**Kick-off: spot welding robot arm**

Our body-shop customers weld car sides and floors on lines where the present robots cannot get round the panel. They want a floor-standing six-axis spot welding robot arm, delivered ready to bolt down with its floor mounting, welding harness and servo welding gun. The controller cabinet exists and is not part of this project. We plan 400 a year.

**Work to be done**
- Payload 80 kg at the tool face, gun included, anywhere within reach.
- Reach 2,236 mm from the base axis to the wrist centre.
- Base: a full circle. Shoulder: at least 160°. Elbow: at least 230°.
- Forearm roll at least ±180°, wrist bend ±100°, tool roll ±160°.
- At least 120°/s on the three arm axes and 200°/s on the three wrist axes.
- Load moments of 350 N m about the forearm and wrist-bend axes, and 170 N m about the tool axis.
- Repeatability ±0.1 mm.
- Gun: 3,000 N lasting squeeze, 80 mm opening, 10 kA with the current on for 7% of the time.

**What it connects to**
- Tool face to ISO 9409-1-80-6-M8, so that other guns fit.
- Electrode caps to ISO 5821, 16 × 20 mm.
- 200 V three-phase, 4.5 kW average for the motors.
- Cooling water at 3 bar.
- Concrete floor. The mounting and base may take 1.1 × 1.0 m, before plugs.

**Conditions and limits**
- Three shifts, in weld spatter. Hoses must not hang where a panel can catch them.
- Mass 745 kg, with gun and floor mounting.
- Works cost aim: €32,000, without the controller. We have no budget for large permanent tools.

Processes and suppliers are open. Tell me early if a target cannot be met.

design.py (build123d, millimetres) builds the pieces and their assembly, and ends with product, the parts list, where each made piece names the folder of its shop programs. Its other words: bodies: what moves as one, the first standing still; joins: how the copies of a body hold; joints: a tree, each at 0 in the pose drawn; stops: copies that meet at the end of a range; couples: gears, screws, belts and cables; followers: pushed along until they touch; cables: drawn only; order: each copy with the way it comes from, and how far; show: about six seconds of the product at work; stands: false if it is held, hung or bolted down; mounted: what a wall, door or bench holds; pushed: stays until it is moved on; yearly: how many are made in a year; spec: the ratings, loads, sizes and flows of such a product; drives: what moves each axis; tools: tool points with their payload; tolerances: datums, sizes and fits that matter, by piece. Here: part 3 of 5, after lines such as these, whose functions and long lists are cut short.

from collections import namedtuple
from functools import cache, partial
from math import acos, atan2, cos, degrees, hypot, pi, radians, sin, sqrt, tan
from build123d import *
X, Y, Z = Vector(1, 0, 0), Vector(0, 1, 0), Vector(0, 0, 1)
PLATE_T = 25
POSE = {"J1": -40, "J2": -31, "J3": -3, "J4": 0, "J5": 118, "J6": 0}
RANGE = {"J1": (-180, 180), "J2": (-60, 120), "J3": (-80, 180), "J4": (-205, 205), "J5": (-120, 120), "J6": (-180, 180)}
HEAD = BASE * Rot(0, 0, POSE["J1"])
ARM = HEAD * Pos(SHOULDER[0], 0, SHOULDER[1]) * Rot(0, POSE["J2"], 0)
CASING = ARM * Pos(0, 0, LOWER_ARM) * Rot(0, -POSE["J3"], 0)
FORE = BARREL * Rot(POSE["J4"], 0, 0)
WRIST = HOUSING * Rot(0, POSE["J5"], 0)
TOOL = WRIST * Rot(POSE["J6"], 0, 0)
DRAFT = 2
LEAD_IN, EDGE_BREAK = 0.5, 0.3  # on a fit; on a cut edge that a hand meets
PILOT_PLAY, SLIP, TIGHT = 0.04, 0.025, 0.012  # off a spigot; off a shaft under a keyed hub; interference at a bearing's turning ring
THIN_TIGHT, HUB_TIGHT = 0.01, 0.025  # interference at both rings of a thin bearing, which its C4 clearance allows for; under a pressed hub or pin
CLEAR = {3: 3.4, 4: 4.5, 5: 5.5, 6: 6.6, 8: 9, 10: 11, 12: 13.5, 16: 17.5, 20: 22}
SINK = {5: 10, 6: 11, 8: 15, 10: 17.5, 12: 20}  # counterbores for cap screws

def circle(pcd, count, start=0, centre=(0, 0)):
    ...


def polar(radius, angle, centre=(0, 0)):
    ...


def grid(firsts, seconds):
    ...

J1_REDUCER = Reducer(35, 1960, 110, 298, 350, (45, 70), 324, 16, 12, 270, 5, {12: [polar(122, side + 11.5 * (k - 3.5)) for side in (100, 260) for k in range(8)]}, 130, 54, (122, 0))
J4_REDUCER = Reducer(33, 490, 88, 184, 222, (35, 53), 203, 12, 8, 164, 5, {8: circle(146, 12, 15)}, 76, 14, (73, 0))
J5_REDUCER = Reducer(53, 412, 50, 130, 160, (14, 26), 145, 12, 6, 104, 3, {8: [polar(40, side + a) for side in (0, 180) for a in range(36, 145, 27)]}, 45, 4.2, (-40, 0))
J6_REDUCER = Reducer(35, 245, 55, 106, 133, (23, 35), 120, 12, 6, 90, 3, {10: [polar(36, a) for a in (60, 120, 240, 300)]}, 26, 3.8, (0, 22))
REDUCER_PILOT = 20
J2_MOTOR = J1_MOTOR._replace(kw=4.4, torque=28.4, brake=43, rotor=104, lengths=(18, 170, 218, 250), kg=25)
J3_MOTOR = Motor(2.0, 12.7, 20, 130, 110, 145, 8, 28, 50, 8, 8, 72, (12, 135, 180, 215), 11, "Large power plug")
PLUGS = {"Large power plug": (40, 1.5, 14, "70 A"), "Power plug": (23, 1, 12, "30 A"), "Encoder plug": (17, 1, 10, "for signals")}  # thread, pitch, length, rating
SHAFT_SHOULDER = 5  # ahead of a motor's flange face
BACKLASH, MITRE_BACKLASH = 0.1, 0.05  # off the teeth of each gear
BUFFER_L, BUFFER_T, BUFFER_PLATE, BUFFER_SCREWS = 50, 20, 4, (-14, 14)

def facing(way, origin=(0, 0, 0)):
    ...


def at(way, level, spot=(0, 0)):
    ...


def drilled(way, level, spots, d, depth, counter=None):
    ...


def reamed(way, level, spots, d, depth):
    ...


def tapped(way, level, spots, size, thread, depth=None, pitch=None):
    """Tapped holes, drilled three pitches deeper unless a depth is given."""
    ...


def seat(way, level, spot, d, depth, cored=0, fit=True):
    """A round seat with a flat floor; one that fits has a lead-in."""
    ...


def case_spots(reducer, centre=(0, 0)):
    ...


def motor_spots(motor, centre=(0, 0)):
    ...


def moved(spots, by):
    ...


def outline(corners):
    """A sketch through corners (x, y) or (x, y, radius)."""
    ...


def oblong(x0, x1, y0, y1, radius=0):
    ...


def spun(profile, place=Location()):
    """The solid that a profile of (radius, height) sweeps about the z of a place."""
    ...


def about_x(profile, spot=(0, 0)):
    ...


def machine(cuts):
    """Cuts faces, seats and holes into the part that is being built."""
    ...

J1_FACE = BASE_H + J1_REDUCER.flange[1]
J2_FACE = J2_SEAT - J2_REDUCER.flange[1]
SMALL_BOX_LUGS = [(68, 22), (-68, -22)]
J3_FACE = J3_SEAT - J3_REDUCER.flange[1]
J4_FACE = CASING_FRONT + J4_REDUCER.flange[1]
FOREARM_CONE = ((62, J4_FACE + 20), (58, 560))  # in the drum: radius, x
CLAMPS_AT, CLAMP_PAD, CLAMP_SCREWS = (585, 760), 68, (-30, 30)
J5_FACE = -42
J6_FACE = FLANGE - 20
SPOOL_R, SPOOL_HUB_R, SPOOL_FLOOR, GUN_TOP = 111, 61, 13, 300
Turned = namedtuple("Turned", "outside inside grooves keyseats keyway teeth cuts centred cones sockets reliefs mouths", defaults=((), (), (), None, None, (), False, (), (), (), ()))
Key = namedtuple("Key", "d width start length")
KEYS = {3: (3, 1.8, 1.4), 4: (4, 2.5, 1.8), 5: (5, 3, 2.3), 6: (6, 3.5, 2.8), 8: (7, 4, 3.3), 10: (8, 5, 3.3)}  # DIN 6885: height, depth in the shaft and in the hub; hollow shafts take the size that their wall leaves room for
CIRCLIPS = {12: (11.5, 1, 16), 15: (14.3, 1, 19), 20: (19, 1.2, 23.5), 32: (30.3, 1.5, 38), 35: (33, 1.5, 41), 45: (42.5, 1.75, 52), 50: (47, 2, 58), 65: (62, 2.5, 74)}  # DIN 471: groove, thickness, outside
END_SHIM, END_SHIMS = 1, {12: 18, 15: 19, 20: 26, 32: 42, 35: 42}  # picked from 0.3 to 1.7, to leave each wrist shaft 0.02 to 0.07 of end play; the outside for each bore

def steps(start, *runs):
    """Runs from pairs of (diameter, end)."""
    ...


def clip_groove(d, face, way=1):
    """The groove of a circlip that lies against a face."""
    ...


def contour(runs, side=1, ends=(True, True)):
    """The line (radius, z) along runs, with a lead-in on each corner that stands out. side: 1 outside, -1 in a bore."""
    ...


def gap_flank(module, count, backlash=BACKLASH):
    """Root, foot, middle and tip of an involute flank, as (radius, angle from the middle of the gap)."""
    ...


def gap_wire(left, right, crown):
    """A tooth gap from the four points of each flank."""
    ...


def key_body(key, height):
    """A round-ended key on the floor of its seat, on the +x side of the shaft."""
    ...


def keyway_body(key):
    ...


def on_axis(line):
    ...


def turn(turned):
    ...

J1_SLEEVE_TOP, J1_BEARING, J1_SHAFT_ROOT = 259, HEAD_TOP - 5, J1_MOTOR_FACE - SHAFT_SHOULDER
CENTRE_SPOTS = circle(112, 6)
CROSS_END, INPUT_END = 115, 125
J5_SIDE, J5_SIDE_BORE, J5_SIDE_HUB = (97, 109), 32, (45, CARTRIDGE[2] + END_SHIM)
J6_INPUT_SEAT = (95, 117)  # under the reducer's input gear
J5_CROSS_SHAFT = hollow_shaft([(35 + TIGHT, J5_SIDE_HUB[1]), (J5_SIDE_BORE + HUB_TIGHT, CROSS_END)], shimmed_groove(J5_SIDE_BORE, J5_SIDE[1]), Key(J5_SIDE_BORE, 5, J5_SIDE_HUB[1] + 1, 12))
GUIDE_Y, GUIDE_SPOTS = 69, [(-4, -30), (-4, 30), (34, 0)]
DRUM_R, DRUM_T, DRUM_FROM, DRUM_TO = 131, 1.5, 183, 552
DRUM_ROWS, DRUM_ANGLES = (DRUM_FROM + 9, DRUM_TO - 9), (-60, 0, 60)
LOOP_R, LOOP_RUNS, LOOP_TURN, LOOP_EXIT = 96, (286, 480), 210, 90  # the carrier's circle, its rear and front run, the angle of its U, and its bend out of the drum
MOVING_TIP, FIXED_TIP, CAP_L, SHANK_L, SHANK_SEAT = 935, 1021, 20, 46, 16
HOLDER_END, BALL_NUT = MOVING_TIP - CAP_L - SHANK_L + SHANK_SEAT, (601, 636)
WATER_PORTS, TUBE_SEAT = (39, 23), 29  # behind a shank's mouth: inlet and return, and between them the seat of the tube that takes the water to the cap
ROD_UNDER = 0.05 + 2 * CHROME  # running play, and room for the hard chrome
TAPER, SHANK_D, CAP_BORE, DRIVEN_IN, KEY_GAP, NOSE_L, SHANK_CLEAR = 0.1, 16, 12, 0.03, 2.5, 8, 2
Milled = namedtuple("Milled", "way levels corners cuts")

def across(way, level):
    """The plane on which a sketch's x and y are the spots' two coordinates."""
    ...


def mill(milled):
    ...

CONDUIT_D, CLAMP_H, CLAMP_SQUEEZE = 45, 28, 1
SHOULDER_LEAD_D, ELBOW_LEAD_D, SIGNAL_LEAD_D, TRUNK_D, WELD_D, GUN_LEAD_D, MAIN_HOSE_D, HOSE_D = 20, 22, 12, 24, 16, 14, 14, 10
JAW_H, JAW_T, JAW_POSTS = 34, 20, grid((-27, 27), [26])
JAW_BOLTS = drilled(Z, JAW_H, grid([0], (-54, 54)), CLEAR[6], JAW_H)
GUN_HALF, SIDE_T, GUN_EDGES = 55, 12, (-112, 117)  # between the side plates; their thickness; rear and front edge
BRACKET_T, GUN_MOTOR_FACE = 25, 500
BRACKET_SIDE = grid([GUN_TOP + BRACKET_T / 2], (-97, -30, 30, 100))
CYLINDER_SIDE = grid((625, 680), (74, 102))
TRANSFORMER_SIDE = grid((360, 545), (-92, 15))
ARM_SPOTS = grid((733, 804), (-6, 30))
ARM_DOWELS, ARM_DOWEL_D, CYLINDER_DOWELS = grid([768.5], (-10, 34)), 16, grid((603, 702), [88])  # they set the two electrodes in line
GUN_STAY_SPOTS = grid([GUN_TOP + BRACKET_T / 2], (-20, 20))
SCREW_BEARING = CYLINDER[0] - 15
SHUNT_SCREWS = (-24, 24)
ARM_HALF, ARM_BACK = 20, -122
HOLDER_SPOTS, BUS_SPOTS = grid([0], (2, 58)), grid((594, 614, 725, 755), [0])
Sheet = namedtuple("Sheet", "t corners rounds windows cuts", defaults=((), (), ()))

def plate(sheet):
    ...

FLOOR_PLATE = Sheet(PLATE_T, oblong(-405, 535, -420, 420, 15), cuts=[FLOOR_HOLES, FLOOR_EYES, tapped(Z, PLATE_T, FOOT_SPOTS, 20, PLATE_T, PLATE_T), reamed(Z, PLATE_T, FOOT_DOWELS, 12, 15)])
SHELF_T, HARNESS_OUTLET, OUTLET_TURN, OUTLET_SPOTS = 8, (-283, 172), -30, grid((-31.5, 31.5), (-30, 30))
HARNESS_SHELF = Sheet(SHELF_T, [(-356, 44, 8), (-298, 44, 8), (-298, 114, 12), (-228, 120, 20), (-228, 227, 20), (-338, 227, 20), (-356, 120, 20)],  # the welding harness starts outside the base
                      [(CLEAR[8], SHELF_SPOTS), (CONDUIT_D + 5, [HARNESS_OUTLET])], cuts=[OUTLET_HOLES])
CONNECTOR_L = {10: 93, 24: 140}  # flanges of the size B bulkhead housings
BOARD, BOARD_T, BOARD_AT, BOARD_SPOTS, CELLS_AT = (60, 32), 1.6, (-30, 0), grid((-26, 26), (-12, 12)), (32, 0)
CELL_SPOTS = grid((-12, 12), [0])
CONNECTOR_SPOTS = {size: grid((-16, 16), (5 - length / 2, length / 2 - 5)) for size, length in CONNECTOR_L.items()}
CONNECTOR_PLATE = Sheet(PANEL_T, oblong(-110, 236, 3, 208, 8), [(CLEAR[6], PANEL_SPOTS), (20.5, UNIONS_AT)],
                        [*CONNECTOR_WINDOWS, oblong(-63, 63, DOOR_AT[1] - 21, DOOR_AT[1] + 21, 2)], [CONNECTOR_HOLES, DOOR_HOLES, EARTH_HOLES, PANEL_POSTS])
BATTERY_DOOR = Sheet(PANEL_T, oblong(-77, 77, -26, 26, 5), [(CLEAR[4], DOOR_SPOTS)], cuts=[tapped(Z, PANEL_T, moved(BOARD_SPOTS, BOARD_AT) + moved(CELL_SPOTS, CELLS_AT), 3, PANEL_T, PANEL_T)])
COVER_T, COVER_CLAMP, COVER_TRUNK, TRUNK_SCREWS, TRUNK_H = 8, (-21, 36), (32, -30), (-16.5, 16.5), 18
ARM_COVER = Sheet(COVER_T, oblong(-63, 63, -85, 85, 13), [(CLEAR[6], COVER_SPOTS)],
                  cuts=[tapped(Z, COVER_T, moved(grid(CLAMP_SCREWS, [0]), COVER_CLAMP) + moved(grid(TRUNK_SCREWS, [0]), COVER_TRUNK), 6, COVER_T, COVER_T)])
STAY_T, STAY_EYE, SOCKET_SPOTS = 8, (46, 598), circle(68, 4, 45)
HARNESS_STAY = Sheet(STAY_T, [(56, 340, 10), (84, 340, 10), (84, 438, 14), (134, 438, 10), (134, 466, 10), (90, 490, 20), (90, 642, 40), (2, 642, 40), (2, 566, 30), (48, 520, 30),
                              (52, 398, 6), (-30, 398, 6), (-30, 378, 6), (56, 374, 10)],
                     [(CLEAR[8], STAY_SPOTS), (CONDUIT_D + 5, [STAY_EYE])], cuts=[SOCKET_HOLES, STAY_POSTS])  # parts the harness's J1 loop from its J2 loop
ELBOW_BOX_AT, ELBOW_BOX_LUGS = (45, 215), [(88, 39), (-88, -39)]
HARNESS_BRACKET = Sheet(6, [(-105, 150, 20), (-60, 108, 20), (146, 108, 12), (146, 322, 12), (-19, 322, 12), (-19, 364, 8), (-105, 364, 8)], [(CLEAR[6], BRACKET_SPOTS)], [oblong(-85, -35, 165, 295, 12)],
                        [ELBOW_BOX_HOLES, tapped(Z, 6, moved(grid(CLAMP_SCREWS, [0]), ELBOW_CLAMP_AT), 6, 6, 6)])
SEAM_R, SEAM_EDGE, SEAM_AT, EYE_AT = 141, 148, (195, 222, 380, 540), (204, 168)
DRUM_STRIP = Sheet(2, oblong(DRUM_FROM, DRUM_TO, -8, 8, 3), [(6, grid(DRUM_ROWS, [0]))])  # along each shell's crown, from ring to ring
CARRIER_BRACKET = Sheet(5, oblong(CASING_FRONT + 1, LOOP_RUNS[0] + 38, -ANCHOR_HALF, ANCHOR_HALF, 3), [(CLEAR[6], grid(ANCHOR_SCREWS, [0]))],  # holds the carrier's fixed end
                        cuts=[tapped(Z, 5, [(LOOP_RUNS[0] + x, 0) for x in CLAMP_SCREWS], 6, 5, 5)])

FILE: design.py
CABLE_EYE = Sheet(3, [(185, 135, 3), (232, 135, 3), (226, 190, 16), (185, 190, 16)], [(CLEAR[4], grid(SEAM_AT[:2], [SEAM_R])), (26, [EYE_AT])])

GUIDE_T, STRAP_AT, STRAP_TURN, STRAP_SCREWS = 6, (112, 36), 32, 50
STRAP_HOLES = tapped(Z, GUIDE_T, [polar(STRAP_SCREWS, STRAP_TURN + side, STRAP_AT) for side in (90, -90)], 6, GUIDE_T, GUIDE_T)
GUIDE_PLATE = Sheet(GUIDE_T, [(-22, -58, 20), (-22, 24, 20), (12, 76, 20), (120, 112, 20), (168, 112, 12), (168, -36, 12), (60, -70, 30)], [(CLEAR[6], GUIDE_SPOTS)], cuts=[STRAP_HOLES])
GUN_CLAMP_AT, MANIFOLD_AT, MANIFOLD_LUGS = (420, -97), (590, 22), grid((-46, 46), [0])
GUN_HARNESS_HOLES = tapped(Z, SIDE_T, moved(grid(CLAMP_SCREWS, [0]), GUN_CLAMP_AT) + moved([spot[::-1] for spot in MANIFOLD_LUGS], MANIFOLD_AT), 6, SIDE_T, SIDE_T)
GUN_SIDE_PLATE = Sheet(SIDE_T, [(GUN_TOP, GUN_EDGES[0], 3), (GUN_TOP, GUN_EDGES[1], 3), (698, GUN_EDGES[1], 30), (828, 54, 15), (828, -28, 15), (600, -28, 25), (565, GUN_EDGES[0], 15)],
                       [(16.4, ARM_SPOTS)], [oblong(338, 525, -74, 0, 12)],
                       [drilled(Z, SIDE_T, BRACKET_SIDE + CYLINDER_SIDE + TRANSFORMER_SIDE, CLEAR[8], SIDE_T), GUN_HARNESS_HOLES,
                        reamed(Z, SIDE_T, ARM_DOWELS, ARM_DOWEL_D, SIDE_T), reamed(Z, SIDE_T, CYLINDER_DOWELS, 8, SIDE_T)])
GUN_STAY_EYE = (245, -86)  # where the conduit leaves the spool's hub
GUN_SOCKET_HOLES = tapped(Z, STAY_T, moved(SOCKET_SPOTS, GUN_STAY_EYE), 5, STAY_T, STAY_T)
CONDUIT_STAY = Sheet(STAY_T, [(325, -60, 30), (325, 34, 8), (296, 34, 8), (270, -44, 20), (203, -44, 38), (203, -128, 38), (287, -128, 38)],  # it takes the conduit's pull on the tool's side
                     [(CLEAR[8], GUN_STAY_SPOTS), (CONDUIT_D + 5, [GUN_STAY_EYE])], cuts=[GUN_SOCKET_HOLES])


def make_floor_plate():
    return plate(FLOOR_PLATE)


def make_harness_shelf():
    return plate(HARNESS_SHELF)


def make_conduit_stay():
    return plate(CONDUIT_STAY)


def make_connector_plate():
    return plate(CONNECTOR_PLATE)


def make_battery_door():
    return plate(BATTERY_DOOR)


def make_arm_cover():
    return plate(ARM_COVER)


def make_harness_stay():
    return plate(HARNESS_STAY)


def make_harness_bracket():
    return plate(HARNESS_BRACKET)


def make_drum_strip():
    with BuildPart() as strip:
        add(plate(DRUM_STRIP))
        chamfer(strip.faces().sort_by(Axis.Z)[-1].outer_wire().edges(), EDGE_BREAK)
    return strip.part


def make_carrier_bracket():
    return plate(CARRIER_BRACKET)


def make_cable_eye():
    return plate(CABLE_EYE)


def make_guide_plate():
    return plate(GUIDE_PLATE)


def make_gun_side_plate():
    return plate(GUN_SIDE_PLATE)


def make_battery_board():
    return plate(Sheet(BOARD_T, oblong(-BOARD[0] / 2, BOARD[0] / 2, -BOARD[1] / 2, BOARD[1] / 2), [(3.2, BOARD_SPOTS)]))


# ---------------------------------------------------------------- Bent sheet
DRUM_BEND, DRUM_INLET = 2, (80, 49, LOOP_RUNS[0])  # the carrier's hole: diameter, angle, place
DRUM_CUTOUTS = [DRUM_INLET, *[(6, angle, z) for angle in DRUM_ANGLES for z in DRUM_ROWS]]


def make_drum_shell():
    """Half of the drum in which the welding lines roll round the forearm in a U, with a flange along each seam."""
    outer = DRUM_R + DRUM_T
    with BuildPart() as shell:
        with BuildSketch(Plane.XY.offset(DRUM_FROM)) as profile:
            Circle(outer)
            Rectangle(2 * DRUM_T, 2 * SEAM_EDGE)
            Circle(DRUM_R, mode=Mode.SUBTRACT)
            Rectangle(2 * outer, 3 * outer, align=(Align.MAX, Align.CENTER), mode=Mode.SUBTRACT)
            fillet([v for v in profile.vertices() if v.X < 2 and abs(hypot(v.X, v.Y) - outer) < 0.01], DRUM_BEND)
            fillet([v for v in profile.vertices() if v.X < 2 and abs(hypot(v.X, v.Y) - DRUM_R) < 0.01], DRUM_BEND + DRUM_T)
        extrude(amount=DRUM_TO - DRUM_FROM)
        cut_faces = [shell.faces().sort_by(axis)[end] for axis in (Axis.Y, Axis.Z) for end in (0, -1)]
        chamfer([edge for face in cut_faces for edge in face.edges() if edge.length > 1.1 * DRUM_T], EDGE_BREAK)
        for d, angle, z in DRUM_CUTOUTS:
            with Locations(Rot(0, 0, angle) * at(X, DRUM_R, (0, z))):
                Cylinder(d / 2, 12, mode=Mode.SUBTRACT)
        machine([drilled(X, DRUM_T, grid((-SEAM_R, SEAM_R), SEAM_AT), CLEAR[4], DRUM_T)])
    return shell.part


STRAP_W, STRAP_HALF, STRAP_H, STRAP_FOOT, STRAP_T, STRAP_HOLE = 44, 36, 60, 60, 2, 7  # width; inside half span and height; to the foot's end


def make_guide_strap():
    """A hat section on the guide plate, through which the conduit slides."""
    t, inner, outer = STRAP_T, STRAP_HALF, STRAP_HALF + STRAP_T
    half = [(inner, STRAP_H, t), (inner, 0, 2 * t), (STRAP_FOOT, 0, 0), (STRAP_FOOT, t, 0), (outer, t, t), (outer, STRAP_H + t, 2 * t)]
    with BuildPart() as strap:
        extrude(Plane.YZ * outline(half + [(-y, z, r) for y, z, r in half[::-1]]), STRAP_W / 2, both=True)
        machine([drilled(Z, t, grid([0], (-STRAP_SCREWS, STRAP_SCREWS)), STRAP_HOLE, t)])
    return strap.part


# ---------------------------------------------------------------- Carrier guide
BOBBIN, BOBBIN_WALL, BOBBIN_GAP = (230, 548), 3.5, 1.5  # along the forearm; off its middle, for the screws to draw the halves tight

CHEEK_R, CHEEKS_AT, CHEEK_T, CHEEK_DRAFT = 118, (243, 530), 4.8, 0.6
BOBBIN_LUG, BOBBIN_LUG_TOP = 10, 6  # at each corner: its width, and its face above the middle
END_DRAFT = 3  # of the two end faces, in whose planes the mould shuts
BOBBIN_ENDS = [Plane((x, 0, BOBBIN_GAP), z_dir=(way * cos(radians(END_DRAFT)), 0, -sin(radians(END_DRAFT)))) for x, way in zip(BOBBIN, (1, -1))]


def forearm_r(x):
    (r0, x0), (r1, x1) = FOREARM_CONE
    return r0 + (r1 - r0) * (x - x0) / (x1 - x0)


BOBBIN_REAR, BOBBIN_FRONT = (forearm_r(x) for x in CHEEKS_AT)  # it grips the cone outside the cheeks, and its barrel stands clear between them
BOBBIN_BORE = [(forearm_r(BOBBIN[0]), BOBBIN[0]), (BOBBIN_REAR, CHEEKS_AT[0]), (BOBBIN_REAR, CHEEKS_AT[1] - 4), (BOBBIN_FRONT, CHEEKS_AT[1] - 1), (forearm_r(BOBBIN[1]), BOBBIN[1])]
BOBBIN_SPOTS = [(x, side * (r + BOBBIN_WALL + BOBBIN_LUG / 2)) for x, r in ((BOBBIN[0] + BOBBIN_LUG / 2, BOBBIN_REAR), (BOBBIN[1] - BOBBIN_LUG / 2, BOBBIN_FRONT)) for side in (-1, 1)]
BOBBIN_BOLTS = drilled(Z, BOBBIN_LUG_TOP, BOBBIN_SPOTS, CLEAR[4], BOBBIN_LUG_TOP)


def make_carrier_guide():
    """Half of the smooth bobbin on which the carrier rolls. The front cheek is narrowed, so that the carrier can leave beside it."""
    root, tip, neck = CHEEK_T / 2, CHEEK_T / 2 - CHEEK_R * tan(radians(CHEEK_DRAFT)), forearm_r(CHEEKS_AT[1]) + 3 * BOBBIN_WALL
    with BuildPart() as guide:
        for x, half in zip(CHEEKS_AT, (2 * CHEEK_R, neck)):
            loft([Pos(x, 0, z) * outline(oblong(-t, t, -half + lean, half - lean)) for z, t, lean in ((0, root, 0), (CHEEK_R, tip, CHEEK_R * tan(radians(DRAFT))))])
        add(about_x(oblong(0, CHEEK_R - 0.5, *BOBBIN)), mode=Mode.INTERSECT)
        for r, start, end, lug in ((BOBBIN_REAR, BOBBIN[0], CHEEKS_AT[1], (BOBBIN[0] - 2, CHEEKS_AT[0])), (BOBBIN_FRONT, CHEEKS_AT[1], BOBBIN[1], (CHEEKS_AT[1], BOBBIN[1] + 2))):
            half = r + BOBBIN_WALL + BOBBIN_LUG
            add(about_x(oblong(0, r + BOBBIN_WALL, start, end)))
            extrude(outline(oblong(*lug, -half, half, 1)), BOBBIN_LUG_TOP, taper=DRAFT)
        add(about_x(on_axis(BOBBIN_BORE)), mode=Mode.SUBTRACT)
        for plane in (Plane.XY.offset(BOBBIN_GAP), *BOBBIN_ENDS):
            split(bisect_by=plane)
        barrel = guide.faces().filter_by(GeomType.CYLINDER).sort_by(SortBy.AREA)[-1]
        fillet([edge for edge in barrel.edges() if edge.geom_type != GeomType.LINE], BOBBIN_WALL / 2)
        machine([BOBBIN_BOLTS])
    return guide.part


# ---------------------------------------------------------------- Bought parts, to their catalogue sizes
def rod(d, z0, z1, place=Location()):
    return place * Solid.make_cylinder(d / 2, z1 - z0, Plane.XY.offset(z0))


def hexagon(flats, z0, z1):
    return Solid.extrude(Plane.XY.offset(z0) * outline(circle(flats / cos(pi / 6), 6)).face(), Z * (z1 - z0))


def slab(w, h, z0, z1, radius=0, centre=(0, 0)):
    return Solid.extrude(Pos(*centre, z0) * outline(oblong(-w / 2, w / 2, -h / 2, h / 2, radius)).face(), Z * (z1 - z0))


def solid(bodies, hollows=()):
    with BuildPart() as part:
        add(bodies)
        for hollow in hollows:
            add(hollow, mode=Mode.SUBTRACT)
    return part.part


def ring(bore, d, width):
    return solid([spun([(bore / 2, 0), (d / 2, 0), (d / 2, width), (bore / 2, width)])])


CAP_HEADS = {3: (5.5, 2.5), 4: (7, 3), 5: (8.5, 4), 6: (10, 5), 8: (13, 6), 10: (16, 8), 12: (18, 10), 20: (30, 17)}  # ISO 4762: head, key
WASHERS = {4: (4.3, 9, 0.8), 20: (21, 37, 3)}  # ISO 7089
SPRING_WASHERS = {8: (8.4, 18, 2), 10: (10.5, 23, 2.5), 12: (13, 29, 3)}  # DIN 6796, pressed flat
BUTTON_HEADS = {5: (9.5, 2.75, 3), 6: (10.5, 3.3, 4)}  # ISO 7380: head, height, key


def shank(size, length):
    return [(0, -length), (size / 2 - min(0.6, 0.12 * size), -length), (size / 2, min(0.6, 0.12 * size) - length), (size / 2, 0)]


def cap_screw(size, length):
    head, key = CAP_HEADS[size]
    return solid([spun([*shank(size, length), (head / 2, 0), (head / 2, 0.9 * size), (head / 2 - 0.09 * size, size), (0, size)])], [hexagon(key, 0.45 * size, size)])


def button_screw(size, length):
    head, height, key = BUTTON_HEADS[size]
    return solid([spun([*shank(size, length), (head / 2, 0), (head / 2, 0.7 * height, 0.6 * height), (0.45 * size, height), (0, height)])], [hexagon(key, 0.4 * height, height)])


def floor_anchor():
    return solid([rod(20, -PLATE_T, 23), rod(37, 0, 3), hexagon(30, 3, 19)])


def shoulder_screw():
    return solid([spun([*shank(12, 18), (7.97, 0), (7.97, 16), (12, 16), (12, 27), (0, 27)])], [hexagon(8, 21, 27)])


def nut(size, flats, height):
    return solid([hexagon(flats, 0, height)], [rod(size, 0, height)])


def dowel(d, length):
    return solid([spun([(0, 0), (0.4 * d, 0), (d / 2, d / 10), (d / 2, length - d / 10), (0.4 * d, length), (0, length)])])


def diamond_pin(d, length):
    """A dowel whose head has a pilot's play and is relieved to two lands of 1 mm, so that it may stand 0.16 off along x."""
    reliefs = [outline([(side * x, y) for x, y in ((0.35 * d, 0), (0.5, d / 2), (d, d / 2), (d, -d / 2), (0.5, -d / 2))]) for side in (1, -1)]
    return solid([dowel(d + HUB_TIGHT, length)], [spun(oblong((d - PILOT_PLAY) / 2, d, length / 2, length)), *[Solid.extrude(Pos(0, 0, length / 2) * relief.face(), Z * length) for relief in reliefs]])


def parallel_key(width, length):
    return solid([key_body(Key(2 * KEYS[width][1], width, 0, length), KEYS[width][0])])


def circlip(d):
    groove, t, outside = CIRCLIPS[d]
    return solid([rod(outside, 0, t)], [rod(groove, 0, t), slab(outside, 0.15 * d, 0, t, centre=(-outside / 2, 0))])


def race(radius, width, rise):
    """The line of a raceway, with the groove that keeps the rings together."""
    return [(radius, 0), (radius, 0.3 * width), (radius + rise, 0.4 * width), (radius + rise, 0.6 * width), (radius, 0.7 * width), (radius, width)]


def inner_ring(bore, d, width):
    r, wall = bore / 2, 0.16 * (d - bore)
    return solid([spun([(r + 0.4, width), (r, width - 0.4), (r, 0.4), (r + 0.4, 0), *race(r + wall, width, -0.6)])])


def outer_ring(bore, d, width):
    r, wall = d / 2, 0.16 * (d - bore)
    return solid([spun([(r - 0.4, width), (r, width - 0.4), (r, 0.4), (r - 0.4, 0), *race(r - wall, width, 0.6)])])


def cage(bore, d, width):
    wall = 0.16 * (d - bore) + 0.015
    return solid([spun([(r, min(max(z, 0.5), width - 0.5)) for r, z in race(bore / 2 + wall, width, -0.6) + race(d / 2 - wall, width, 0.6)[::-1]])])


def oil_seal(bore, d, width):
    r, outside = bore / 2, d / 2
    return solid([spun([(r + 1, 0), (outside - 0.5, 0), (outside, 0.5), (outside, width - 0.5), (outside - 0.5, width), (outside - 1.5, width), (outside - 1.5, 2), (r + 2.5, 2), (r + 2, width - 1), (r, width - 1), (r, width - 2)])])


def o_ring(bore, cord):
    return solid([Solid.make_torus((bore + cord) / 2, cord / 2)])


def grease_plug():
    return solid([rod(10, -6, 2)], [hexagon(5, -2, 2)])


def buffer_plate(width):
    return solid([slab(BUFFER_L, width, 0, BUFFER_PLATE, 4)], [rod(CLEAR[6], 0, BUFFER_PLATE, Pos(x, 0)) for x in BUFFER_SCREWS])


def buffer_pad(width):
    with BuildPart() as pad:
        add(slab(BUFFER_L, width, BUFFER_PLATE, BUFFER_T, 4))
        fillet(pad.edges().group_by(Axis.Z)[-1], 2)
        machine([drilled(Z, BUFFER_T, grid(BUFFER_SCREWS, [0]), 11, BUFFER_T)])
    return pad.part


def trunk_clamp():
    """Half of a clamp to DIN 3015-1, size 3."""
    return solid([slab(30, 50, 0, TRUNK_H, 4)], [rod(TRUNK_D - CLAMP_SQUEEZE, -15, 15, at(X, 0)), *[rod(d, z, TRUNK_H, Pos(0, y)) for y in TRUNK_SCREWS for d, z in ((CLEAR[6], 0), (SINK[6], 10))]])


def standoff(length):
    return solid([rod(6, -8, 0), hexagon(10, 0, length)], [rod(6, length - 12, length)])


def slide_bush():
    """It lines the guide strap, whose edges lie between its flanges; both mouths are flared."""
    end, flange, w, h = STRAP_W / 2 + 4, STRAP_W / 2 + 0.2, 2 * STRAP_HALF - 0.4, STRAP_H - 0.2
    return solid([slab(w, h, -end, end, 3), slab(w + 6, h, flange, end, 3), slab(w + 6, h, -end, -flange, 3)], [spun([(0, -end), (28, -end), (24, -8, 30), (24, 8, 30), (28, end), (0, end)])])


def scraper(bore, d, width):
    r = (bore - ROD_UNDER) / 2
    return solid([spun([(r + 1.5, 0), (d / 2 - 0.5, 0), (d / 2, 0.5), (d / 2, width), (r, width), (r, width - 1), (r + 1.5, width - 2.5)])])


def drum_grommet(is_open):
    """An edge grommet or a blind one, as it lies on the drum's curve."""
    hole, angle, z = DRUM_INLET
    place = Rot(0, 0, angle) * at(X, DRUM_R, (0, z))
    with BuildPart() as part:
        add(rod(hole + 8, -15, 10, place))
        add(spun(oblong(DRUM_R, DRUM_R + DRUM_T, z - hole, z + hole)), mode=Mode.SUBTRACT)
        add(rod(hole, -15, 10, place))
        add(spun(oblong(DRUM_R - 2, DRUM_R + DRUM_T + 2, z - hole, z + hole)), mode=Mode.INTERSECT)
        if is_open:
            add(rod(hole - 4, -15, 10, place), mode=Mode.SUBTRACT)
    return part.part


O_CORD, O_DEPTH = 3, 2.4


def o_ring_at(reducer):
    return -reducer.flange[1] - REDUCER_PILOT / 2


def reducer_case(reducer):
    (top, under), length, body, bore = reducer.flange, reducer.length, (reducer.body_d - PILOT_PLAY) / 2, reducer.out_d / 2 + 0.05
    front, pilot, groove = -reducer.recess - 3, -under - REDUCER_PILOT, o_ring_at(reducer)
    tail = [(body - 9, pilot), (body - 9, -length)] if length > under + REDUCER_PILOT else []
    with BuildPart() as case:
        add(spun([(bore, front), (body, front), (body, -top), (reducer.flange_d / 2, -top), (reducer.flange_d / 2, -under), (body, -under),
                  (body, groove + 2), (body - O_DEPTH, groove + 2), (body - O_DEPTH, groove - 2), (body, groove - 2), (body, pilot + 1), (body - 1, pilot), *tail,
                  (bore, -length), (bore, 7.95 - length), (bore + 3, 7.95 - length), (bore + 3, front - 5.95), (bore, front - 5.95)]))
        machine([drilled(Z, -top, case_spots(reducer), CLEAR[reducer.screw], under - top)])
    return case.part


def output_holes(reducer):
    return [tapped(Z, 0, spots, size, 2 * size + 2) for size, spots in reducer.out_holes.items()]


def reducer_output(reducer):
    r, length, front, bore = (reducer.out_d - PILOT_PLAY) / 2, reducer.length, -reducer.recess - 9, reducer.bore / 2
    with BuildPart() as carrier:
        add(spun([(bore, 0), (r - 0.7, 0), (r, -0.7), (r, front), (r + 3, front), (r + 3, 8 - length), (r, 8 - length), (r, -length), (bore, -length),
                  (bore, -35.05), (bore + 2.05, -35.05), (bore + 2.05, -24.95), (bore, -24.95)]))
        machine([*output_holes(reducer), reamed(Z, 0, [reducer.dowel], 8, 10)])
    return carrier.part


def motor_gear(motor, d, screw):
    """The reducer's own input gear, on a motor's shaft."""
    end, root = 20 - motor.reach - screw, -SHAFT_SHOULDER
    return Turned(steps(end, (d, root)), steps(end, (CLEAR[8], -motor.reach - 3), (motor.shaft, root)), keyway=Key(motor.shaft, motor.key, -motor.reach, motor.reach + root))


def journal(reducer, collar, end):
    return (reducer.bore - 0.1, collar - 5), (reducer.bore + 4, collar + 5), (reducer.bore - 0.1, end)


CENTRE_HOLES = tapped(Z, J1_SLEEVE_TOP, CENTRE_SPOTS, 6, 13)
REDUCER_INPUTS = {
    "J1": Turned(steps(150, *journal(J1_REDUCER, J1_FACE - 30, J1_SLEEVE_TOP)), steps(150, (82, J1_SLEEVE_TOP - 5), (90, J1_SLEEVE_TOP)), cuts=[CENTRE_HOLES]),
    "J2": motor_gear(J2_MOTOR, 50, 100),
    "J3": motor_gear(J3_MOTOR, 42, 110),
    "J4": Turned(steps(115, *journal(J4_REDUCER, J4_FACE - 30, 198)), steps(115, (60, 143), (50, 198)), keyway=Key(60, 5, 115, 26)),
    "J5": Turned(steps(44, *journal(J5_REDUCER, 30 - J5_FACE, J5_SIDE_HUB[1]), (J5_SIDE_BORE + HUB_TIGHT, CROSS_END)),
                 steps(44, (21, CROSS_END - 5), (24 - THIN_TIGHT, CROSS_END)), J5_CROSS_SHAFT.grooves, J5_CROSS_SHAFT.keyseats[1:]),
    "J6": Turned(steps(J6_INPUT_SEAT[0], (J6_REDUCER.bore - 1, 150)), steps(J6_INPUT_SEAT[0], (15, J6_INPUT_SEAT[1] + 2)), keyway=Key(15, 5, J6_INPUT_SEAT[0], 20))}


def sockets(motor):
    """Where the power and the encoder socket stand, on a motor's +x side."""
    _, stator, _, end = motor.lengths
    return at(X, motor.square / 2 + 4, (0, stator - 24)), at(X, 0.36 * motor.square + 3, (0, end - 14))


def motor_section(motor, inset):
    half = motor.square / 2 - inset
    cut = (motor.pcd / 2 - CAP_HEADS[motor.screw][0] / 2 - 3 - inset) * sqrt(2) - half
    return outline([(x, y, 4) for x, y in ((half, cut), (cut, half), (-cut, half), (-half, cut), (-half, -cut), (-cut, -half), (cut, -half), (half, -cut))])


def motor_bearings(motor):
    return 2, motor.lengths[1] - 11


def motor_stator(motor):
    flange, end, _, _ = motor.lengths
    with BuildPart() as stator:
        extrude(Plane.XY.offset(flange) * motor_section(motor, 0.5), end - flange)
        add([Rot(0, 0, turn) * slab(6, 4, flange + 10, end - 46, centre=(motor.square / 2, y * motor.square / 12)) for turn in range(0, 360, 90) for y in (-1.5, -0.5, 0.5, 1.5)], mode=Mode.SUBTRACT)
        add([slab(motor.square, motor.square, 0, flange, motor.square / 10), rod(motor.pilot - PILOT_PLAY, -3, 0)])
        chamfer(stator.edges().group_by(Axis.Z)[0], LEAD_IN)
        size, _, length, _ = PLUGS[motor.plug]
        add([sockets(motor)[0] * slab(size + 5, size + 5, -6, 0, 3), rod(size, 0, length, sockets(motor)[0])])
        add([rod(motor.shaft + 6.1, -3, end), rod(motor.rotor + 1.5, flange + 11.9, end - 14.9), *[rod(motor.shaft + 20, z - 0.02, z + 8.02) for z in motor_bearings(motor)]], mode=Mode.SUBTRACT)
        machine([drilled(Z, flange, motor_spots(motor), CLEAR[motor.screw], flange)])
    return stator.part


def shaft_hole(motor):
    return tapped(-Z, -motor.reach, [(0, 0)], motor.tap, 3 * motor.tap + 2)


def motor_rotor(motor):
    flange, stator, brake, _ = motor.lengths
    with BuildPart() as rotor:
        add(spun(on_axis(contour(steps(-motor.reach, (motor.shaft - 0.02, -SHAFT_SHOULDER), (motor.shaft + 6, flange + 12), (motor.rotor, stator - 15), (motor.shaft + 6, brake - 4), (10, brake + 12))))))
        add(key_body(Key(motor.shaft, motor.key, 3 - motor.reach, motor.reach - 12), KEYS[motor.key][0]))
        machine([shaft_hole(motor)])
    return rotor.part


def motor_brake(motor):
    _, stator, end, _ = motor.lengths
    with BuildPart() as brake:
        extrude(Plane.XY.offset(stator) * motor_section(motor, 2), end - stator)
        fillet(brake.edges().group_by(Axis.Z)[-1], 3)
        add(rod(motor.shaft + 6.4, stator, end), mode=Mode.SUBTRACT)
    return brake.part


def motor_encoder(motor):
    _, _, brake, end = motor.lengths
    r, socket = 0.36 * motor.square, sockets(motor)[1]
    return solid([spun([(0, brake), (r, brake), (r, end, 5), (0, end)]), socket * slab(22, 22, -10, 0, 3), rod(17, 0, 10, socket)], [rod(10.4, brake, brake + 13)])


def angled_plug(thread, length):
    """A keyed round plug; its lead leaves along x."""
    neck = length + thread / 2
    return solid([spun([(0, 0), (thread / 2 + 2, 0), (thread / 2 + 2, length + 2), (thread / 2, length + 2), (thread / 2, neck + thread / 2, 5), (0, neck + thread / 2)]),
                  rod(thread * 0.7, 0, thread + 5, at(X, 0, (0, neck)))], [rod(thread, 0, length + 0.5)])


def mitre_gear(mitre):
    """A straight mitre gear with its apex at the origin."""
    module, count = mitre.module, mitre.count
    pitch = module * count / 2
    cone = pitch * sqrt(2)
    toe = 1 - mitre.face / cone

    def on_back_cone(radius, angle=0):
        rise = (radius - cone) / sqrt(2)
        return Vector(*polar(pitch + rise, angle * sqrt(2)), pitch - rise)

    tip, under = on_back_cone(cone + module), on_back_cone(cone - 1.6 * module)
    flank = gap_flank(module, count * sqrt(2), MITRE_BACKLASH)
    left, right = ([on_back_cone(r, side * (a + 0.1)) for r, a in flank] for side in (1, -1))
    crown = on_back_cone(cone + 2 * module)
    gap = Solid.make_loft([gap_wire([p * (k * cone * sqrt(2) / (p.X + p.Z)) for p in left], [p * (k * cone * sqrt(2) / (p.X + p.Z)) for p in right], crown * k) for k in (toe - 0.05, 1.05)], True)
    with BuildPart() as gear:
        add(spun([(mitre.bore / 2, toe * under.Z), *[(p.X, p.Z) for p in (under * toe, tip * toe, tip, under)], (mitre.hub / 2, under.Z), (mitre.hub / 2, mitre.back),
                  (mitre.bore / 2 + LEAD_IN, mitre.back), (mitre.bore / 2, mitre.back - LEAD_IN)]))
        add([Rot(0, 0, (k + 0.5) * 360 / count) * gap for k in range(count)], mode=Mode.SUBTRACT)
        add(keyway_body(Key(mitre.bore, mitre.key, 0, mitre.back)), mode=Mode.SUBTRACT)
        if mitre.seat:
            machine([seat(-Z, toe * under.Z, (0, 0), mitre.seat[0], mitre.seat[1] - toe * under.Z)])
    return gear.part


# Boxes in which the ready-made loom branches, its cores uncut, and the gun's water manifold: size, lugs, and glands or fittings as (way, spot, diameter of the line)
Junction = namedtuple("Junction", "size lugs glands")
HEAD_BOX = Junction((120, 56, 52), SMALL_BOX_LUGS, {
    "elbow feed": (Z, (-44, 10), ELBOW_LEAD_D), "J1 feed": (Z, (-15, 10), SHOULDER_LEAD_D), "J2 feed": (Z, (13, 10), SHOULDER_LEAD_D), "signal": (Z, (36, -17), SIGNAL_LEAD_D), "trunk": (Z, (43, 10), TRUNK_D),
    "J1 power": (-X, (6, 34), SHOULDER_LEAD_D), "J1 encoder": (Z, (-48, -18), 6), "J2 power": (X, (1, 34), SHOULDER_LEAD_D), "J2 encoder": (Y, (44, 34), 6)})
ELBOW_BOX = Junction((160, 90, 52), ELBOW_BOX_LUGS, {
    "trunk": (-Y, (58, 22), TRUNK_D),
    **{f"{joint} {lead}": (-Y, (30 - 30 * k, z), d) for k, joint in enumerate(("J4", "J5", "J6", "J3")) for lead, z, d in (("power", 16, 15 if joint == "J3" else 10), ("encoder", 38, 6))}})
MANIFOLD = Junction((76, 30, 50), MANIFOLD_LUGS, {
    **{gallery: (-Y, (-24, z), MAIN_HOSE_D) for gallery, z in (("flow", 14), ("return", 37))},
    **{f"{user} {gallery}": (Y, (x, z), HOSE_D) for user, x in (("transformer", -24), ("fixed", 0), ("moving", 24)) for gallery, z in (("flow", 14), ("return", 37))}})
GLAND_L = 14


def gland_place(box, name):
    way, spot, _ = box.glands[name]
    return at(way, box.size[2] if way.Z else way.X * box.size[0] / 2 + way.Y * box.size[1] / 2, spot)


def junction_box(box):
    w, h, t = box.size
    return solid([slab(w, h, 0, t, 5), slab(w + 30, h, 0, 4, 5), *[rod(d + 7, -2, GLAND_L, gland_place(box, name)) for name, (_, _, d) in box.glands.items()]],
                 [rod(CLEAR[6], 0, 4, Pos(*spot)) for spot in box.lugs])


def panel_connector(size, closed):
    length = CONNECTOR_L[size]
    back = [slab(34, length - 30, -34, 0, 3), rod(24, -46, -34)] if closed else [slab(34, length - 30, -22, 0, 3)]
    return solid([slab(43, length, 0, 4, 4), slab(41, length - 21, 4, 29, 5), *back, *[rod(6, -22, 22, at(X, 0, (side * (length / 2 - 24), 20))) for side in (-1, 1)]],
                 [slab(35, length - 27, 14, 29, 3), *[rod(CLEAR[4], 0, 4, Pos(*spot)) for spot in CONNECTOR_SPOTS[size]]])


def hose_fitting(tail):
    return solid([rod(10, -tail, 1), hexagon(14, 1, 8), rod(13, 8, 18)], [rod(6, -tail, 18)])


def bulkhead_union():
    return solid([rod(20, -22, 0), hexagon(24, 0, 5), rod(20, 5, 18)], [rod(11, -22, 18)])


def earth_lug():
    return solid([slab(12, 22, 0, 1, 5, (0, 5)), rod(8, 1, 13, Pos(0, 11))], [rod(CLEAR[6], 0, 1)])


SWIVEL_MOUTH = at(-Y, -42, (0, 56))


def harness_elbow():
    """It lays the harness flat, so that the head passes over it."""
    bore, bend, rise = CONDUIT_D + 1, 32, 24
    wall = Face(Wire.make_circle(26, Plane.XY.offset(rise)), [Wire.make_circle(bore / 2, Plane.XY.offset(rise))])
    return solid([slab(75, 72, 0, 5, 6), rod(52, 5, rise), Solid.revolve(wall, 90, Axis((0, -bend, rise), X)), rod(52, -10, 0, SWIVEL_MOUTH)],
                 [rod(bore, 0, rise), rod(bore, -10, 0, SWIVEL_MOUTH), *[rod(CLEAR[5], 0, 5, Pos(*spot)) for spot in OUTLET_SPOTS]])


def harness_socket():
    return solid([rod(80, 0, 5), rod(56, 5, 30)], [rod(CONDUIT_D + 1, 0, 30), *[rod(CLEAR[5], 0, 5, Pos(*spot)) for spot in SOCKET_SPOTS]])


def cell_holder():
    return solid([slab(57, 40, 0, 14, 2)], [*[rod(14.9, -25.3, 25.3, at(X, 0, (y, 9.7))) for y in (-11, 11)], *[rod(d, z, 14, Pos(*spot)) for spot in CELL_SPOTS for d, z in ((CLEAR[3], 0), (6, 2))]])


def board_spacer():
    return solid([rod(3, -4, 0), hexagon(5.5, 0, 8)], [rod(3, 2, 8)])


TRANSFORMER, TRANSFORMER_TOP, TERMINAL_END = (335, 580), 40, 626
TRANSFORMER_HOLES = [tapped(way, GUN_HALF * way.Y, TRANSFORMER_SIDE, 8, 16) for way in (Y, -Y)]
WATER_NIPPLES, TRANSFORMER_PLUGS = [(612, -64), (612, -100)], {"weld": (24, (500, -10)), "sensors": (16, (460, 25))}
TERMINAL_HOLES = {"Bus terminal": tapped(-Z, ARM_BACK, BUS_SPOTS[:2], 8, 18), "Shunt terminal": tapped(-Y, -47, moved(grid([0], SHUNT_SCREWS), (613, -78)), 8, 18)}


def transformer():
    with BuildPart() as case:
        extrude(Plane.YZ.offset(TRANSFORMER[0]) * outline(oblong(-GUN_HALF, GUN_HALF, ARM_BACK + 4, TRANSFORMER_TOP, 8)), TRANSFORMER[1] - TRANSFORMER[0])
        extrude(Plane.YZ.offset(TRANSFORMER[1]) * outline(oblong(26, 50, ARM_BACK + 4, -45, 4)), TERMINAL_END - TRANSFORMER[1])
        add([rod(13, 50, 66, at(Y, 0, spot)) for spot in WATER_NIPPLES] + [rod(d, -2, GLAND_L, at(-Z, ARM_BACK + 4, spot)) for d, spot in TRANSFORMER_PLUGS.values()])
        machine(TRANSFORMER_HOLES)
    return case.part


def terminal(name, corners):
    return mill(Milled(X, (TRANSFORMER[1], TERMINAL_END), corners, [TERMINAL_HOLES[name]]))


PALM_T = 12


def shunt_lug():
    return solid([slab(24, 68, 0, PALM_T, 3), rod(28, PALM_T, 36)], [rod(CLEAR[8], 0, PALM_T, Pos(0, y)) for y in SHUNT_SCREWS])


def insulating_bush(bore, d, length, flange, t):
    return solid([rod(d - 0.1, -length, 0), rod(flange, 0, t)], [rod(bore + 0.2, -length, t)])


def electrode_cap():
    depth = NOSE_L + 1
    return solid([spun([(0, depth), ((CAP_BORE - TAPER * depth) / 2, depth), (CAP_BORE / 2, 0), (SHANK_D / 2, 0), (SHANK_D / 2, CAP_L, 5.5), (0, CAP_L)])])


def water_tube():
    """It stands on its collar; the slanted tip ends just under the cap, which keeps it in."""
    tip = TUBE_SEAT - SHANK_SEAT + SHANK_L + 8.5
    return solid([spun([(0, -5), (2.2, -5), (2.52, -4.5), (2.52, 0), (3.5, 0), (3.5, 1), (2.5, 1), (2.5, tip), (0, tip)])], [rod(4, -5, tip), Pos(0, 0, tip - 2.2) * Rot(45, 0, 0) * slab(12, 12, 0, 6)])


CAP_WEAR = 14  # screw, rod and guides run on so far past the touch of new caps
BALL_SCREW = Turned(steps(541, (15, SCREW_BEARING + 19), (20, SCREW_BEARING + 22), (16, BALL_NUT[1] + 12 + FIXED_TIP - MOVING_TIP + CAP_WEAR)),
                    grooves=[clip_groove(15, SCREW_BEARING, -1)], keyseats=[Key(15, 5, 545, 10)])
BALL_NUT_BODY = Turned(steps(BALL_NUT[0], (34, BALL_NUT[1]), (26, BALL_NUT[1] + 12)), steps(BALL_NUT[0], (16.1, BALL_NUT[1] + 12)))
BALL_LEAD = 10


def coupling():
    start = GUN_MOTOR_FACE + SHAFT_SHOULDER
    return solid([rod(40, start, 560)], [rod(18.98, start, 540.5), rod(15, 540.5, 560), keyway_body(Key(19, 6, start, 35.5)), keyway_body(Key(15, 5, 540.5, 19.5))])


# ---------------------------------------------------------------- The list of pieces
BLUE, BLACK, GREEN = "#1546b4 paint", "black paint", "#a9c2a6 paint"
IRON, DUCTILE, CAST_ALU, ALU, MILD, GEAR_STEEL, SHAFT_STEEL, C45 = (
    "cast iron", "ductile iron", "aluminium A356", "aluminium 6061-T6", "mild steel S235", "case-hardening steel 16MnCr5", "alloy steel 42CrMo4", "steel C45")
MADE = {
    (IRON, BLUE): ["Base", "J1 motor seat"],
    (DUCTILE, BLUE): ["Turning head", "Lower arm"],
    (CAST_ALU, BLUE): ["Elbow casing", "Forearm", "Wrist housing", "Wrist side cover", "Wrist body"],
    (CAST_ALU, BLACK): ["Conduit spool"],
    (ALU, BLUE): ["Motor plate", "Wrist cap"],
    (ALU, BLACK): ["J3 seat plate", "Drum rear ring", "Drum front ring", "Guide plate", "Conduit stay"],
    (ALU, GREEN): ["Gun bracket", "Gun side plate"],
    (ALU, "aluminium"): ["Conduit clamp", "Loom clamp", "Bearing block", "Gun cylinder", "Rod yoke", "Arm spacer"],
    ("aluminium 7075-T6", "#86837a paint"): ["Fixed arm"],
    (MILD, BLUE): ["Connector plate", "Battery door", "Arm cover", "Cable eye", "Harness shelf"],
    (SHAFT_STEEL, BLUE): ["Stop lever", "Stop block"],
    (MILD, BLACK): ["Floor plate", "Harness stay", "Harness bracket", "Guide strap", "Carrier bracket"],
    ("steel DC01", BLACK): ["Drum shell", "Drum strip"],
    (GEAR_STEEL, "steel"): ["J1 centre gear", "J1 input gear", "J4 pinion", "J5 pinion", "J6 pinion", "J4 gear shaft", "J5 shaft wheel", "J6 shaft wheel",
                            "J5 side pinion", "J5 side wheel", "J6 side pinion", "J6 side wheel"],
    (SHAFT_STEEL, "steel"): ["J5 drive tube", "J6 drive shaft", "J5 cross shaft", "J5 wrist shaft", "J6 cross shaft", "J6 through shaft", "J6 wrist shaft", "J6 input shaft"],
    (SHAFT_STEEL, "chrome"): ["Push rod", "Guide rod"],
    ("acetal (POM)", "white plastic"): ["Steady ring", "J1 tube liner"],
    ("HDPE", "black plastic"): ["Carrier guide"],
    (C45, "steel"): ["J1 cable tube", "J6 shaft collar", "Nose cartridge", "Bearing cartridge", "J2 seal ring"],
    (C45, "#b8932e paint"): ["Tool flange"],
    ("copper", "copper"): ["Moving arm", "Fixed holder", "Electrode holder", "Electrode shank"],
    ("copper", "#d8506a paint"): ["Bus bar"],
    ("phenolic laminate", "#6b4a2b plastic"): ["Arm insulator", "Yoke insulator"],
    ("FR4", "green plastic"): ["Battery board"],
}
BEARINGS = {"6002": (15, 32, 9), "6003": (17, 35, 10), "6004": (20, 42, 12), "6310": (50, 110, 27), "6802": (15, 24, 5), "6818": (90, 115, 13), "6907": (35, 55, 10),
            "3302": (15, 42, 19), "32909": (45, 68, 15), "32913": (65, 90, 17)}
Copy = namedtuple("Copy", "piece body place")
pieces, shapes, copies, joins, couples, joints, drives = {}, {}, {}, [], [], [], []

for (material, finish), names in MADE.items():
    for name in names:
        folder = name.lower().replace(" ", "_")
        pieces[name], shapes[name] = {"folder": folder, "material": material, "finish": finish}, globals()["make_" + folder]


def triple(vector):
    return [round(v, 6) for v in vector]


def along(place, way=Z):
    return (place * Pos(way)).position - place.position


def threads(*groups):
    return [{"male": False, "d": h.d, "pitch": h.pitch, "from": triple(p), "to": triple(p - h.way * h.thread)} for h in groups for p in h.points]


def thread(d, pitch, z0, z1, male=True, place=Location()):
    return {"male": male, "d": d, "pitch": pitch, "from": triple((place * Pos(0, 0, z0)).position), "to": triple((place * Pos(0, 0, z1)).position)}


def buy(name, sold_as, make, *sizes, **facts):
    pieces[name], shapes[name] = {"bought": sold_as, **facts}, partial(make, *sizes)
    return name


def fit(piece, body, *places):
    """Sets copies of a piece on a body, and gives their names."""
    first = sum(c.piece == piece for c in copies.values()) + 1
    names = [f"{piece}-{first + k}" for k in range(len(places))]
    copies.update({name: Copy(piece, body, place) for name, place in zip(names, places)})
    return names


def over(frame, holes, lift=0):
    """The places of what goes into holes: on a counterbore's floor, or lifted by what lies between."""
    return [frame * facing(holes.way, p + holes.way * (lift - (holes.counter[1] if holes.counter else 0))).location for p in holes.points]


def join(names, other, kind="press"):
    joins.extend([name, other[0], kind] for name in names)
    return names


def put(names, way=1, travel=60):
    """A step of the order: the copies come from a direction, or along their own z (1) or against it (-1)."""
    return {"put": names, "from": triple(way if isinstance(way, Vector) else along(copies[names[0]].place) * way), "travel": travel}


def group(name, first, rest, way, travel):
    return [{"group": name, "steps": [{"put": first}, *rest]}, put(["@" + name], way, travel)]


def screws(size, length, body, places, travel=0):
    name = buy(f"Cap screw M{size}x{length}, thread lock", f"ISO4762 M{size}x{length}", cap_screw, size, length, finish="blackened steel")
    return put(fit(name, body, *places), travel=travel or length + 4)


def from_the_side(step, line):
    """Steps for screws beside a link: each is brought in toward the line of the link, and then driven straight along its hole."""
    ways = [line.inverse() * copies[name].place for name in step["put"]]
    return [{"put": [name], "path": [triple(Vector(step["from"]) * step["travel"]), triple(along(line, Vector(way.position.X, way.position.Y, 0)) * 3)]} for name, way in zip(step["put"], ways)]


def buttons(size, length, body, places):
    name = buy(f"Button screw M{size}x{length}, thread lock", f"ISO7380 M{size}x{length}", button_screw, size, length, finish="blackened steel")
    return put(fit(name, body, *places), travel=length + 4)


def washers(size, body, places):
    return put(fit(buy(f"Washer M{size}", f"ISO7089 M{size}", ring, *WASHERS[size]), body, *places), travel=20)


def spring_washers(size, body, places):
    name = buy(f"Spring washer M{size}", f"conical spring washer DIN 6796 M{size}", ring, *SPRING_WASHERS[size], material="spring steel", finish="blackened steel")
    return put(fit(name, body, *places), travel=20)


def sprung_screws(size, length, body, places):
    """Screws on spring washers, which keep their force on copper and laminate."""
    return [spring_washers(size, body, places), screws(size, length, body, [place * Pos(0, 0, SPRING_WASHERS[size][2]) for place in places])]


def amid(frame, holes):
    return frame * facing(holes.way, sum(holes.points, Vector()) / len(holes.points)).location


def buffer_steps(body, frame, holes, width):
    sold_as, size = f"polyurethane stop buffer {BUFFER_L}x{width}x{BUFFER_T}, 95 Shore A, bonded to a steel plate", f"{BUFFER_L}x{width}"
    names = buy(f"Buffer plate {size}", sold_as, buffer_plate, width, material="steel", finish="zinc steel"), buy(f"Buffer {size}", sold_as, buffer_pad, width, material="TPU", finish="black rubber")
    steel, pad = (fit(name, body, amid(frame, holes)) for name in names)
    return [put(steel + join(pad, steel, "glue"), travel=15), buttons(6, 14, body, over(frame, holes, BUFFER_PLATE))]


def earth_steps(places):
    """Each lug lies on a toothed washer, on bare metal."""
    washer = buy("Toothed washer", "serrated lock washer DIN 6798 A M6", ring, 6.4, 11, 1, material="spring steel", finish="zinc steel")
    eye = buy("Earth lug", "angled ring lug M6 for 10 mm2, tinned", earth_lug, material="copper", finish="zinc steel")
    return [put(fit(washer, "base", *places), travel=15), put(fit(eye, "base", *[place * Pos(0, 0, 1) for place in places]), travel=15), buttons(6, 10, "base", [place * Pos(0, 0, 2) for place in places])]


def loom_clamp_steps(body, posts, length, middle):
    """Two jaws round the leads through J1; the lower one stands on two posts."""
    name = buy(f"Standoff M6x{length}, thread lock", f"steel hexagon standoff M6x{length}, male and female", standoff, length, material="steel", finish="zinc steel",
               threads=[thread(6, 1, 0, -8), thread(6, 1, length, length - 12, False)])
    return [put(fit(name, body, *posts), travel=15), put(fit("Loom clamp", body, middle * Rot(0, 180, 0)), along(posts[0]), 15), screws(6, 30, body, [post * Pos(0, 0, length + JAW_T) for post in posts]),
            put(fit("Loom clamp", body, middle), travel=20), screws(6, 80, body, over(middle, JAW_BOLTS)),
            put(fit(buy("Lock nut M6", "ISO7040 M6", nut, 6, 10, 7), body, *over(middle * Rot(0, 180, 0), JAW_BOLTS)), travel=15)]


def dowels(d, length, body, places, host, way=1):
    return put(join(fit(buy(f"Dowel {d}x{length}", f"ISO2338 {d}x{length}", dowel, d, length), body, *places), host), way, length)


def clocking_pin(body, face, spot, host):
    """A diamond pin in a face, relieved toward the pilot or round dowel at the face's origin."""
    name = buy("Diamond pin 8x20", "hardened and ground diamond locating pin 8x20, shank r6", diamond_pin, 8, 20, material="steel", finish="steel")
    return put(join(fit(name, body, face * Pos(*spot, -10) * Rot(0, 0, degrees(atan2(spot[1], spot[0])))), host), travel=20)


def plugs(body, frame, holes):
    name = buy("Grease plug", "taper plug DIN 906 M10x1", grease_plug, material="steel", finish="zinc steel", grams=4, threads=[thread(10, 1, 2, -6)])
    return put(fit(name, body, *over(frame, holes)), travel=12)


def key_in(shaft, key):
    _, body, place = copies[shaft[0]]
    size = f"{key.width}x{KEYS[key.width][0]}x{key.length}"
    name = buy(f"Key {size}", f"parallel key DIN 6885 A {size}", parallel_key, key.width, key.length, material="steel", finish="steel")
    return put(join(fit(name, body, place * Pos(key.d / 2 - KEYS[key.width][1], 0, key.start)), shaft), along(place, X), 5)


def clip_on(shaft, d, face, way=1):
    _, body, place = copies[shaft[0]]
    name = buy(f"Circlip {d}", f"circlip DIN 471 for a {d} shaft", circlip, d, material="spring steel", finish="blackened steel", flexible=True)
    return put(join(fit(name, body, place * Pos(0, 0, face - (way < 0) * CIRCLIPS[d][1])), shaft, "snap"), way, 30)


def shim_on(shaft, d, face):
    _, body, place = copies[shaft[0]]
    name = buy(f"End shim {d}", f"shim ring {d}x{END_SHIMS[d]}, from a set of 0.3 to 1.7 in steps of 0.05", ring, d + 0.15, END_SHIMS[d], END_SHIM, material="steel", finish="steel")
    return put(fit(name, body, place * Pos(0, 0, face)), travel=40)


def shim_and_clip(shaft, d, face):
    return [shim_on(shaft, d, face), clip_on(shaft, d, face + END_SHIM) | {"travel": 40}]

def bearing_on(shaft, housing, number, z, cage_body=None, floats=False):
    """A bearing at a height on a shaft, pressed on it and, unless it floats, into its housing."""
    _, body, place = copies[shaft[0]]
    kind, fixed = "taper roller" if len(number) == 5 else "double-row angular ball" if number[0] == "3" else "ball", copies[housing[0]].body
    sold_as = "{} bearing {} {}x{}x{}".format(kind, number, *BEARINGS[number]) + ", clearance C4" * (number == "6802")
    inner, balls, outer = (fit(buy(f"Bearing {number} {part}", sold_as, make, *BEARINGS[number], material="steel", finish="steel"), on, place * Pos(0, 0, z))
                           for part, make, on in (("inner ring", inner_ring, body), ("cage", cage, cage_body or fixed), ("outer ring", outer_ring, fixed)))
    return join(inner, shaft) + balls + (outer if floats else join(outer, housing))


def seal_in(housing, place, *sizes, rubber="NBR"):
    size = "{}x{}x{}".format(*sizes)
    name = buy(f"Oil seal {size}", f"radial shaft seal {size}", oil_seal, *sizes, material=f"rubber {rubber}", finish="black rubber")
    return join(fit(name, copies[housing[0]].body, place), housing)


def hinge(name, on, moves, place, way=Z, **facts):
    joints.append({"name": name, "type": "hinge", "on": on, "moves": moves, "at": triple(place.position), "axis": triple(along(place, way)), **facts})


def shaft_hinge(on, body, place, also=()):
    """A shaft's hinge. A drive that passes through another axis turns with that axis also: the sum is written as hinges in a row, and a bearing's cage rides between two"""
    bodies = [f"{body} with {joint}" for joint in also]
    for parent, child in zip([on, *bodies], [*bodies, body]):
        hinge(child, parent, child, place)
    return bodies


def axis(name, on, moves, place, way):
    hinge(name, on, moves, place, way, range=[end - POSE[name] for end in RANGE[name]])


def reducer_name(joint, reducer):
    return f"{joint} cycloidal reducer {reducer.ratio}:1, {reducer.rated} N m, with main bearings and output seal"


def fit_reducer(joint, reducer, place, fixed, moving):
    """Case, output and O-ring of a reducer."""
    facts = dict(material="steel", finish="blackened steel")
    case = buy(f"{joint} reducer case", reducer_name(joint, reducer), reducer_case, reducer, grams=240 * reducer.kg, **facts)
    output = buy(f"{joint} reducer output", reducer_name(joint, reducer), reducer_output, reducer, grams=660 * reducer.kg, threads=threads(*output_holes(reducer)), **facts)
    bore = reducer.body_d - 5
    seal = buy(f"{joint} O-ring", f"ORING {bore}x{O_CORD}", o_ring, bore, O_CORD, material="rubber NBR")
    return fit(case, fixed, place) + fit(output, moving, place), fit(seal, fixed, place * Pos(0, 0, o_ring_at(reducer)))


def fit_input(joint, reducer, body, place):
    turned = REDUCER_INPUTS[joint]
    name = buy(f"{joint} reducer input gear", reducer_name(joint, reducer), turn, turned, material="steel", finish="steel", threads=threads(*turned.cuts))
    gear = fit(name, body, place)
    couples.append({"follows": body, "drive": joint, "ratio": reducer.ratio, "between": [gear[0], f"{joint} reducer output-1"], "unit": True})
    return gear


def reducer_steps(joint, reducer, parts, seal, length, at_bench=()):
    """What is pressed into or on to a reducer goes on at the bench, with an anvil under its output or its input sleeve."""
    _, body, place = copies[parts[0]]
    pin = clocking_pin(*copies[parts[1]][1:], reducer.dowel, parts[1:])
    return [*group(f"{joint} reducer", parts, [pin, *at_bench, put(seal, -1)], along(place), reducer.length),
            screws(reducer.screw, length, body, [place * Pos(*spot, -reducer.flange[0]) for spot in case_spots(reducer)])]


def fit_motor(name, motor, place, fixed, turning, phase=0, also=()):
    """Stator, rotor, brake, encoder and ball cages of a servomotor, and the hinge of its rotor."""
    sold_as = f"AC servo motor 200 V {motor.kw} kW {motor.torque} N m, top speed 4000 rpm, with {motor.brake} N m brake, shaft seal and absolute encoder"
    (power, signal), (size, pitch, length, _) = sockets(motor), PLUGS[motor.plug]
    parts = [("stator", motor_stator, fixed, 0.54, [thread(size, pitch, 0, length, place=power)]), ("rotor", motor_rotor, turning, 0.25, threads(shaft_hole(motor))),
             (f"brake {motor.brake} N m", motor_brake, fixed, 0.16, []), ("encoder", motor_encoder, fixed, 0.04, [thread(17, 1, 0, 10, place=signal)])]
    names = [fit(buy(f"{name} motor {part}", sold_as, make, motor, material="steel", finish=BLACK if body == fixed else "steel", grams=round(1000 * share * motor.kg), threads=tapping),
                 body, place * Rot(0, 0, phase * (body == turning)))[0] for part, make, body, share, tapping in parts]
    balls = buy(f"{name} motor bearing cage", sold_as, ring, motor.shaft + 6.04, motor.shaft + 19.96, 8, material="steel", finish="steel")
    return names + [fit(balls, body, place * Pos(0, 0, z))[0] for z, body in zip(motor_bearings(motor), [*shaft_hinge(fixed, turning, place, also), fixed, fixed])]


def motor_plugs(parts, motor, turns):
    """The power and the encoder plug, each turned toward its lead."""
    _, body, place = copies[parts[0]]
    names = [buy(name, f"keyed angled plug M{size} {rating}", angled_plug, size, length, material="zinc", finish="dark grey paint", grams=size**2 // 5, threads=[thread(size, pitch, 0, length, False)])
             for name in (motor.plug, "Encoder plug") for size, pitch, length, rating in [PLUGS[name]]]
    return [fit(name, body, place * socket * Rot(0, 0, angle))[0] for name, socket, angle in zip(names, sockets(motor), turns)]


def mesh(wheel, wheel_teeth, pinion, pinion_teeth):
    """The turn about its z that sets a gear's teeth into another's gaps, and the ratio of their speeds about their own z."""
    crossed = abs(along(wheel).dot(along(pinion))) < 0.5
    contact = wheel.position + along(wheel) + along(pinion) if crossed else (wheel.position + pinion.position) / 2
    local = [(place.inverse() * Pos(contact)).position for place in (wheel, pinion)]
    angles = [degrees(atan2(p.Y, p.X)) for p in local]
    first, second = (along(place).cross(contact - place.position) for place in (wheel, pinion))
    sense = 1 if first.dot(second) > 0 else -1
    return angles[1] + sense * (180 - angles[0] * wheel_teeth) / pinion_teeth, sense * wheel_teeth / pinion_teeth


def meshed(wheel, wheel_teeth, place, teeth):
    return place * Rot(0, 0, mesh(copies[wheel[0]].place, wheel_teeth, place, teeth)[0])


def gears(follower, follower_teeth, driver, driver_teeth, sense=1, also=None):
    """A pair of gears; also: for each other axis that turns the follower, the joint that brings that turn."""
    first, second = copies[follower[0]], copies[driver[0]]
    ratio = sense * mesh(second.place, driver_teeth, first.place, follower_teeth)[1]
    for follows, source in [(first.body, second.body), *[(f"{first.body} with {joint}", by) for joint, by in (also or {}).items()]]:
        couples.append({"follows": follows, "drive": source, "ratio": ratio, "between": [follower[0], driver[0]]})


def keyed_to(motor_place, gear):
    """The rotor's turn that brings its key into a gear's keyway."""
    key = along(motor_place.inverse() * copies[gear[0]].place, X)
    return degrees(atan2(key.Y, key.X))


def drive(joint, motor, rated, peak, speed, **facts):
    drives.append({"joint": joint, "by": motor[:2], "rated": rated, "peak": peak, "speed": speed, "brake": True, **facts})


def sheet_on(frame, way, level, spot=(0, 0)):
    return frame * across(way, level).location * Pos(*spot)


axis("J1", "base", "head", HEAD * Pos(0, 0, J1_FACE), Z)
axis("J2", "head", "lower arm", ARM * Pos(0, J2_FACE, 0), Y)
axis("J3", "lower arm", "casing", CASING * Pos(0, J3_FACE, 0), -Y)
axis("J4", "casing", "forearm", FORE * Pos(J4_FACE, 0, 0), X)
axis("J5", "forearm", "wrist", WRIST * Pos(0, J5_FACE, 0), Y)
axis("J6", "wrist", "gun", TOOL * Pos(J6_FACE, 0, 0), X)
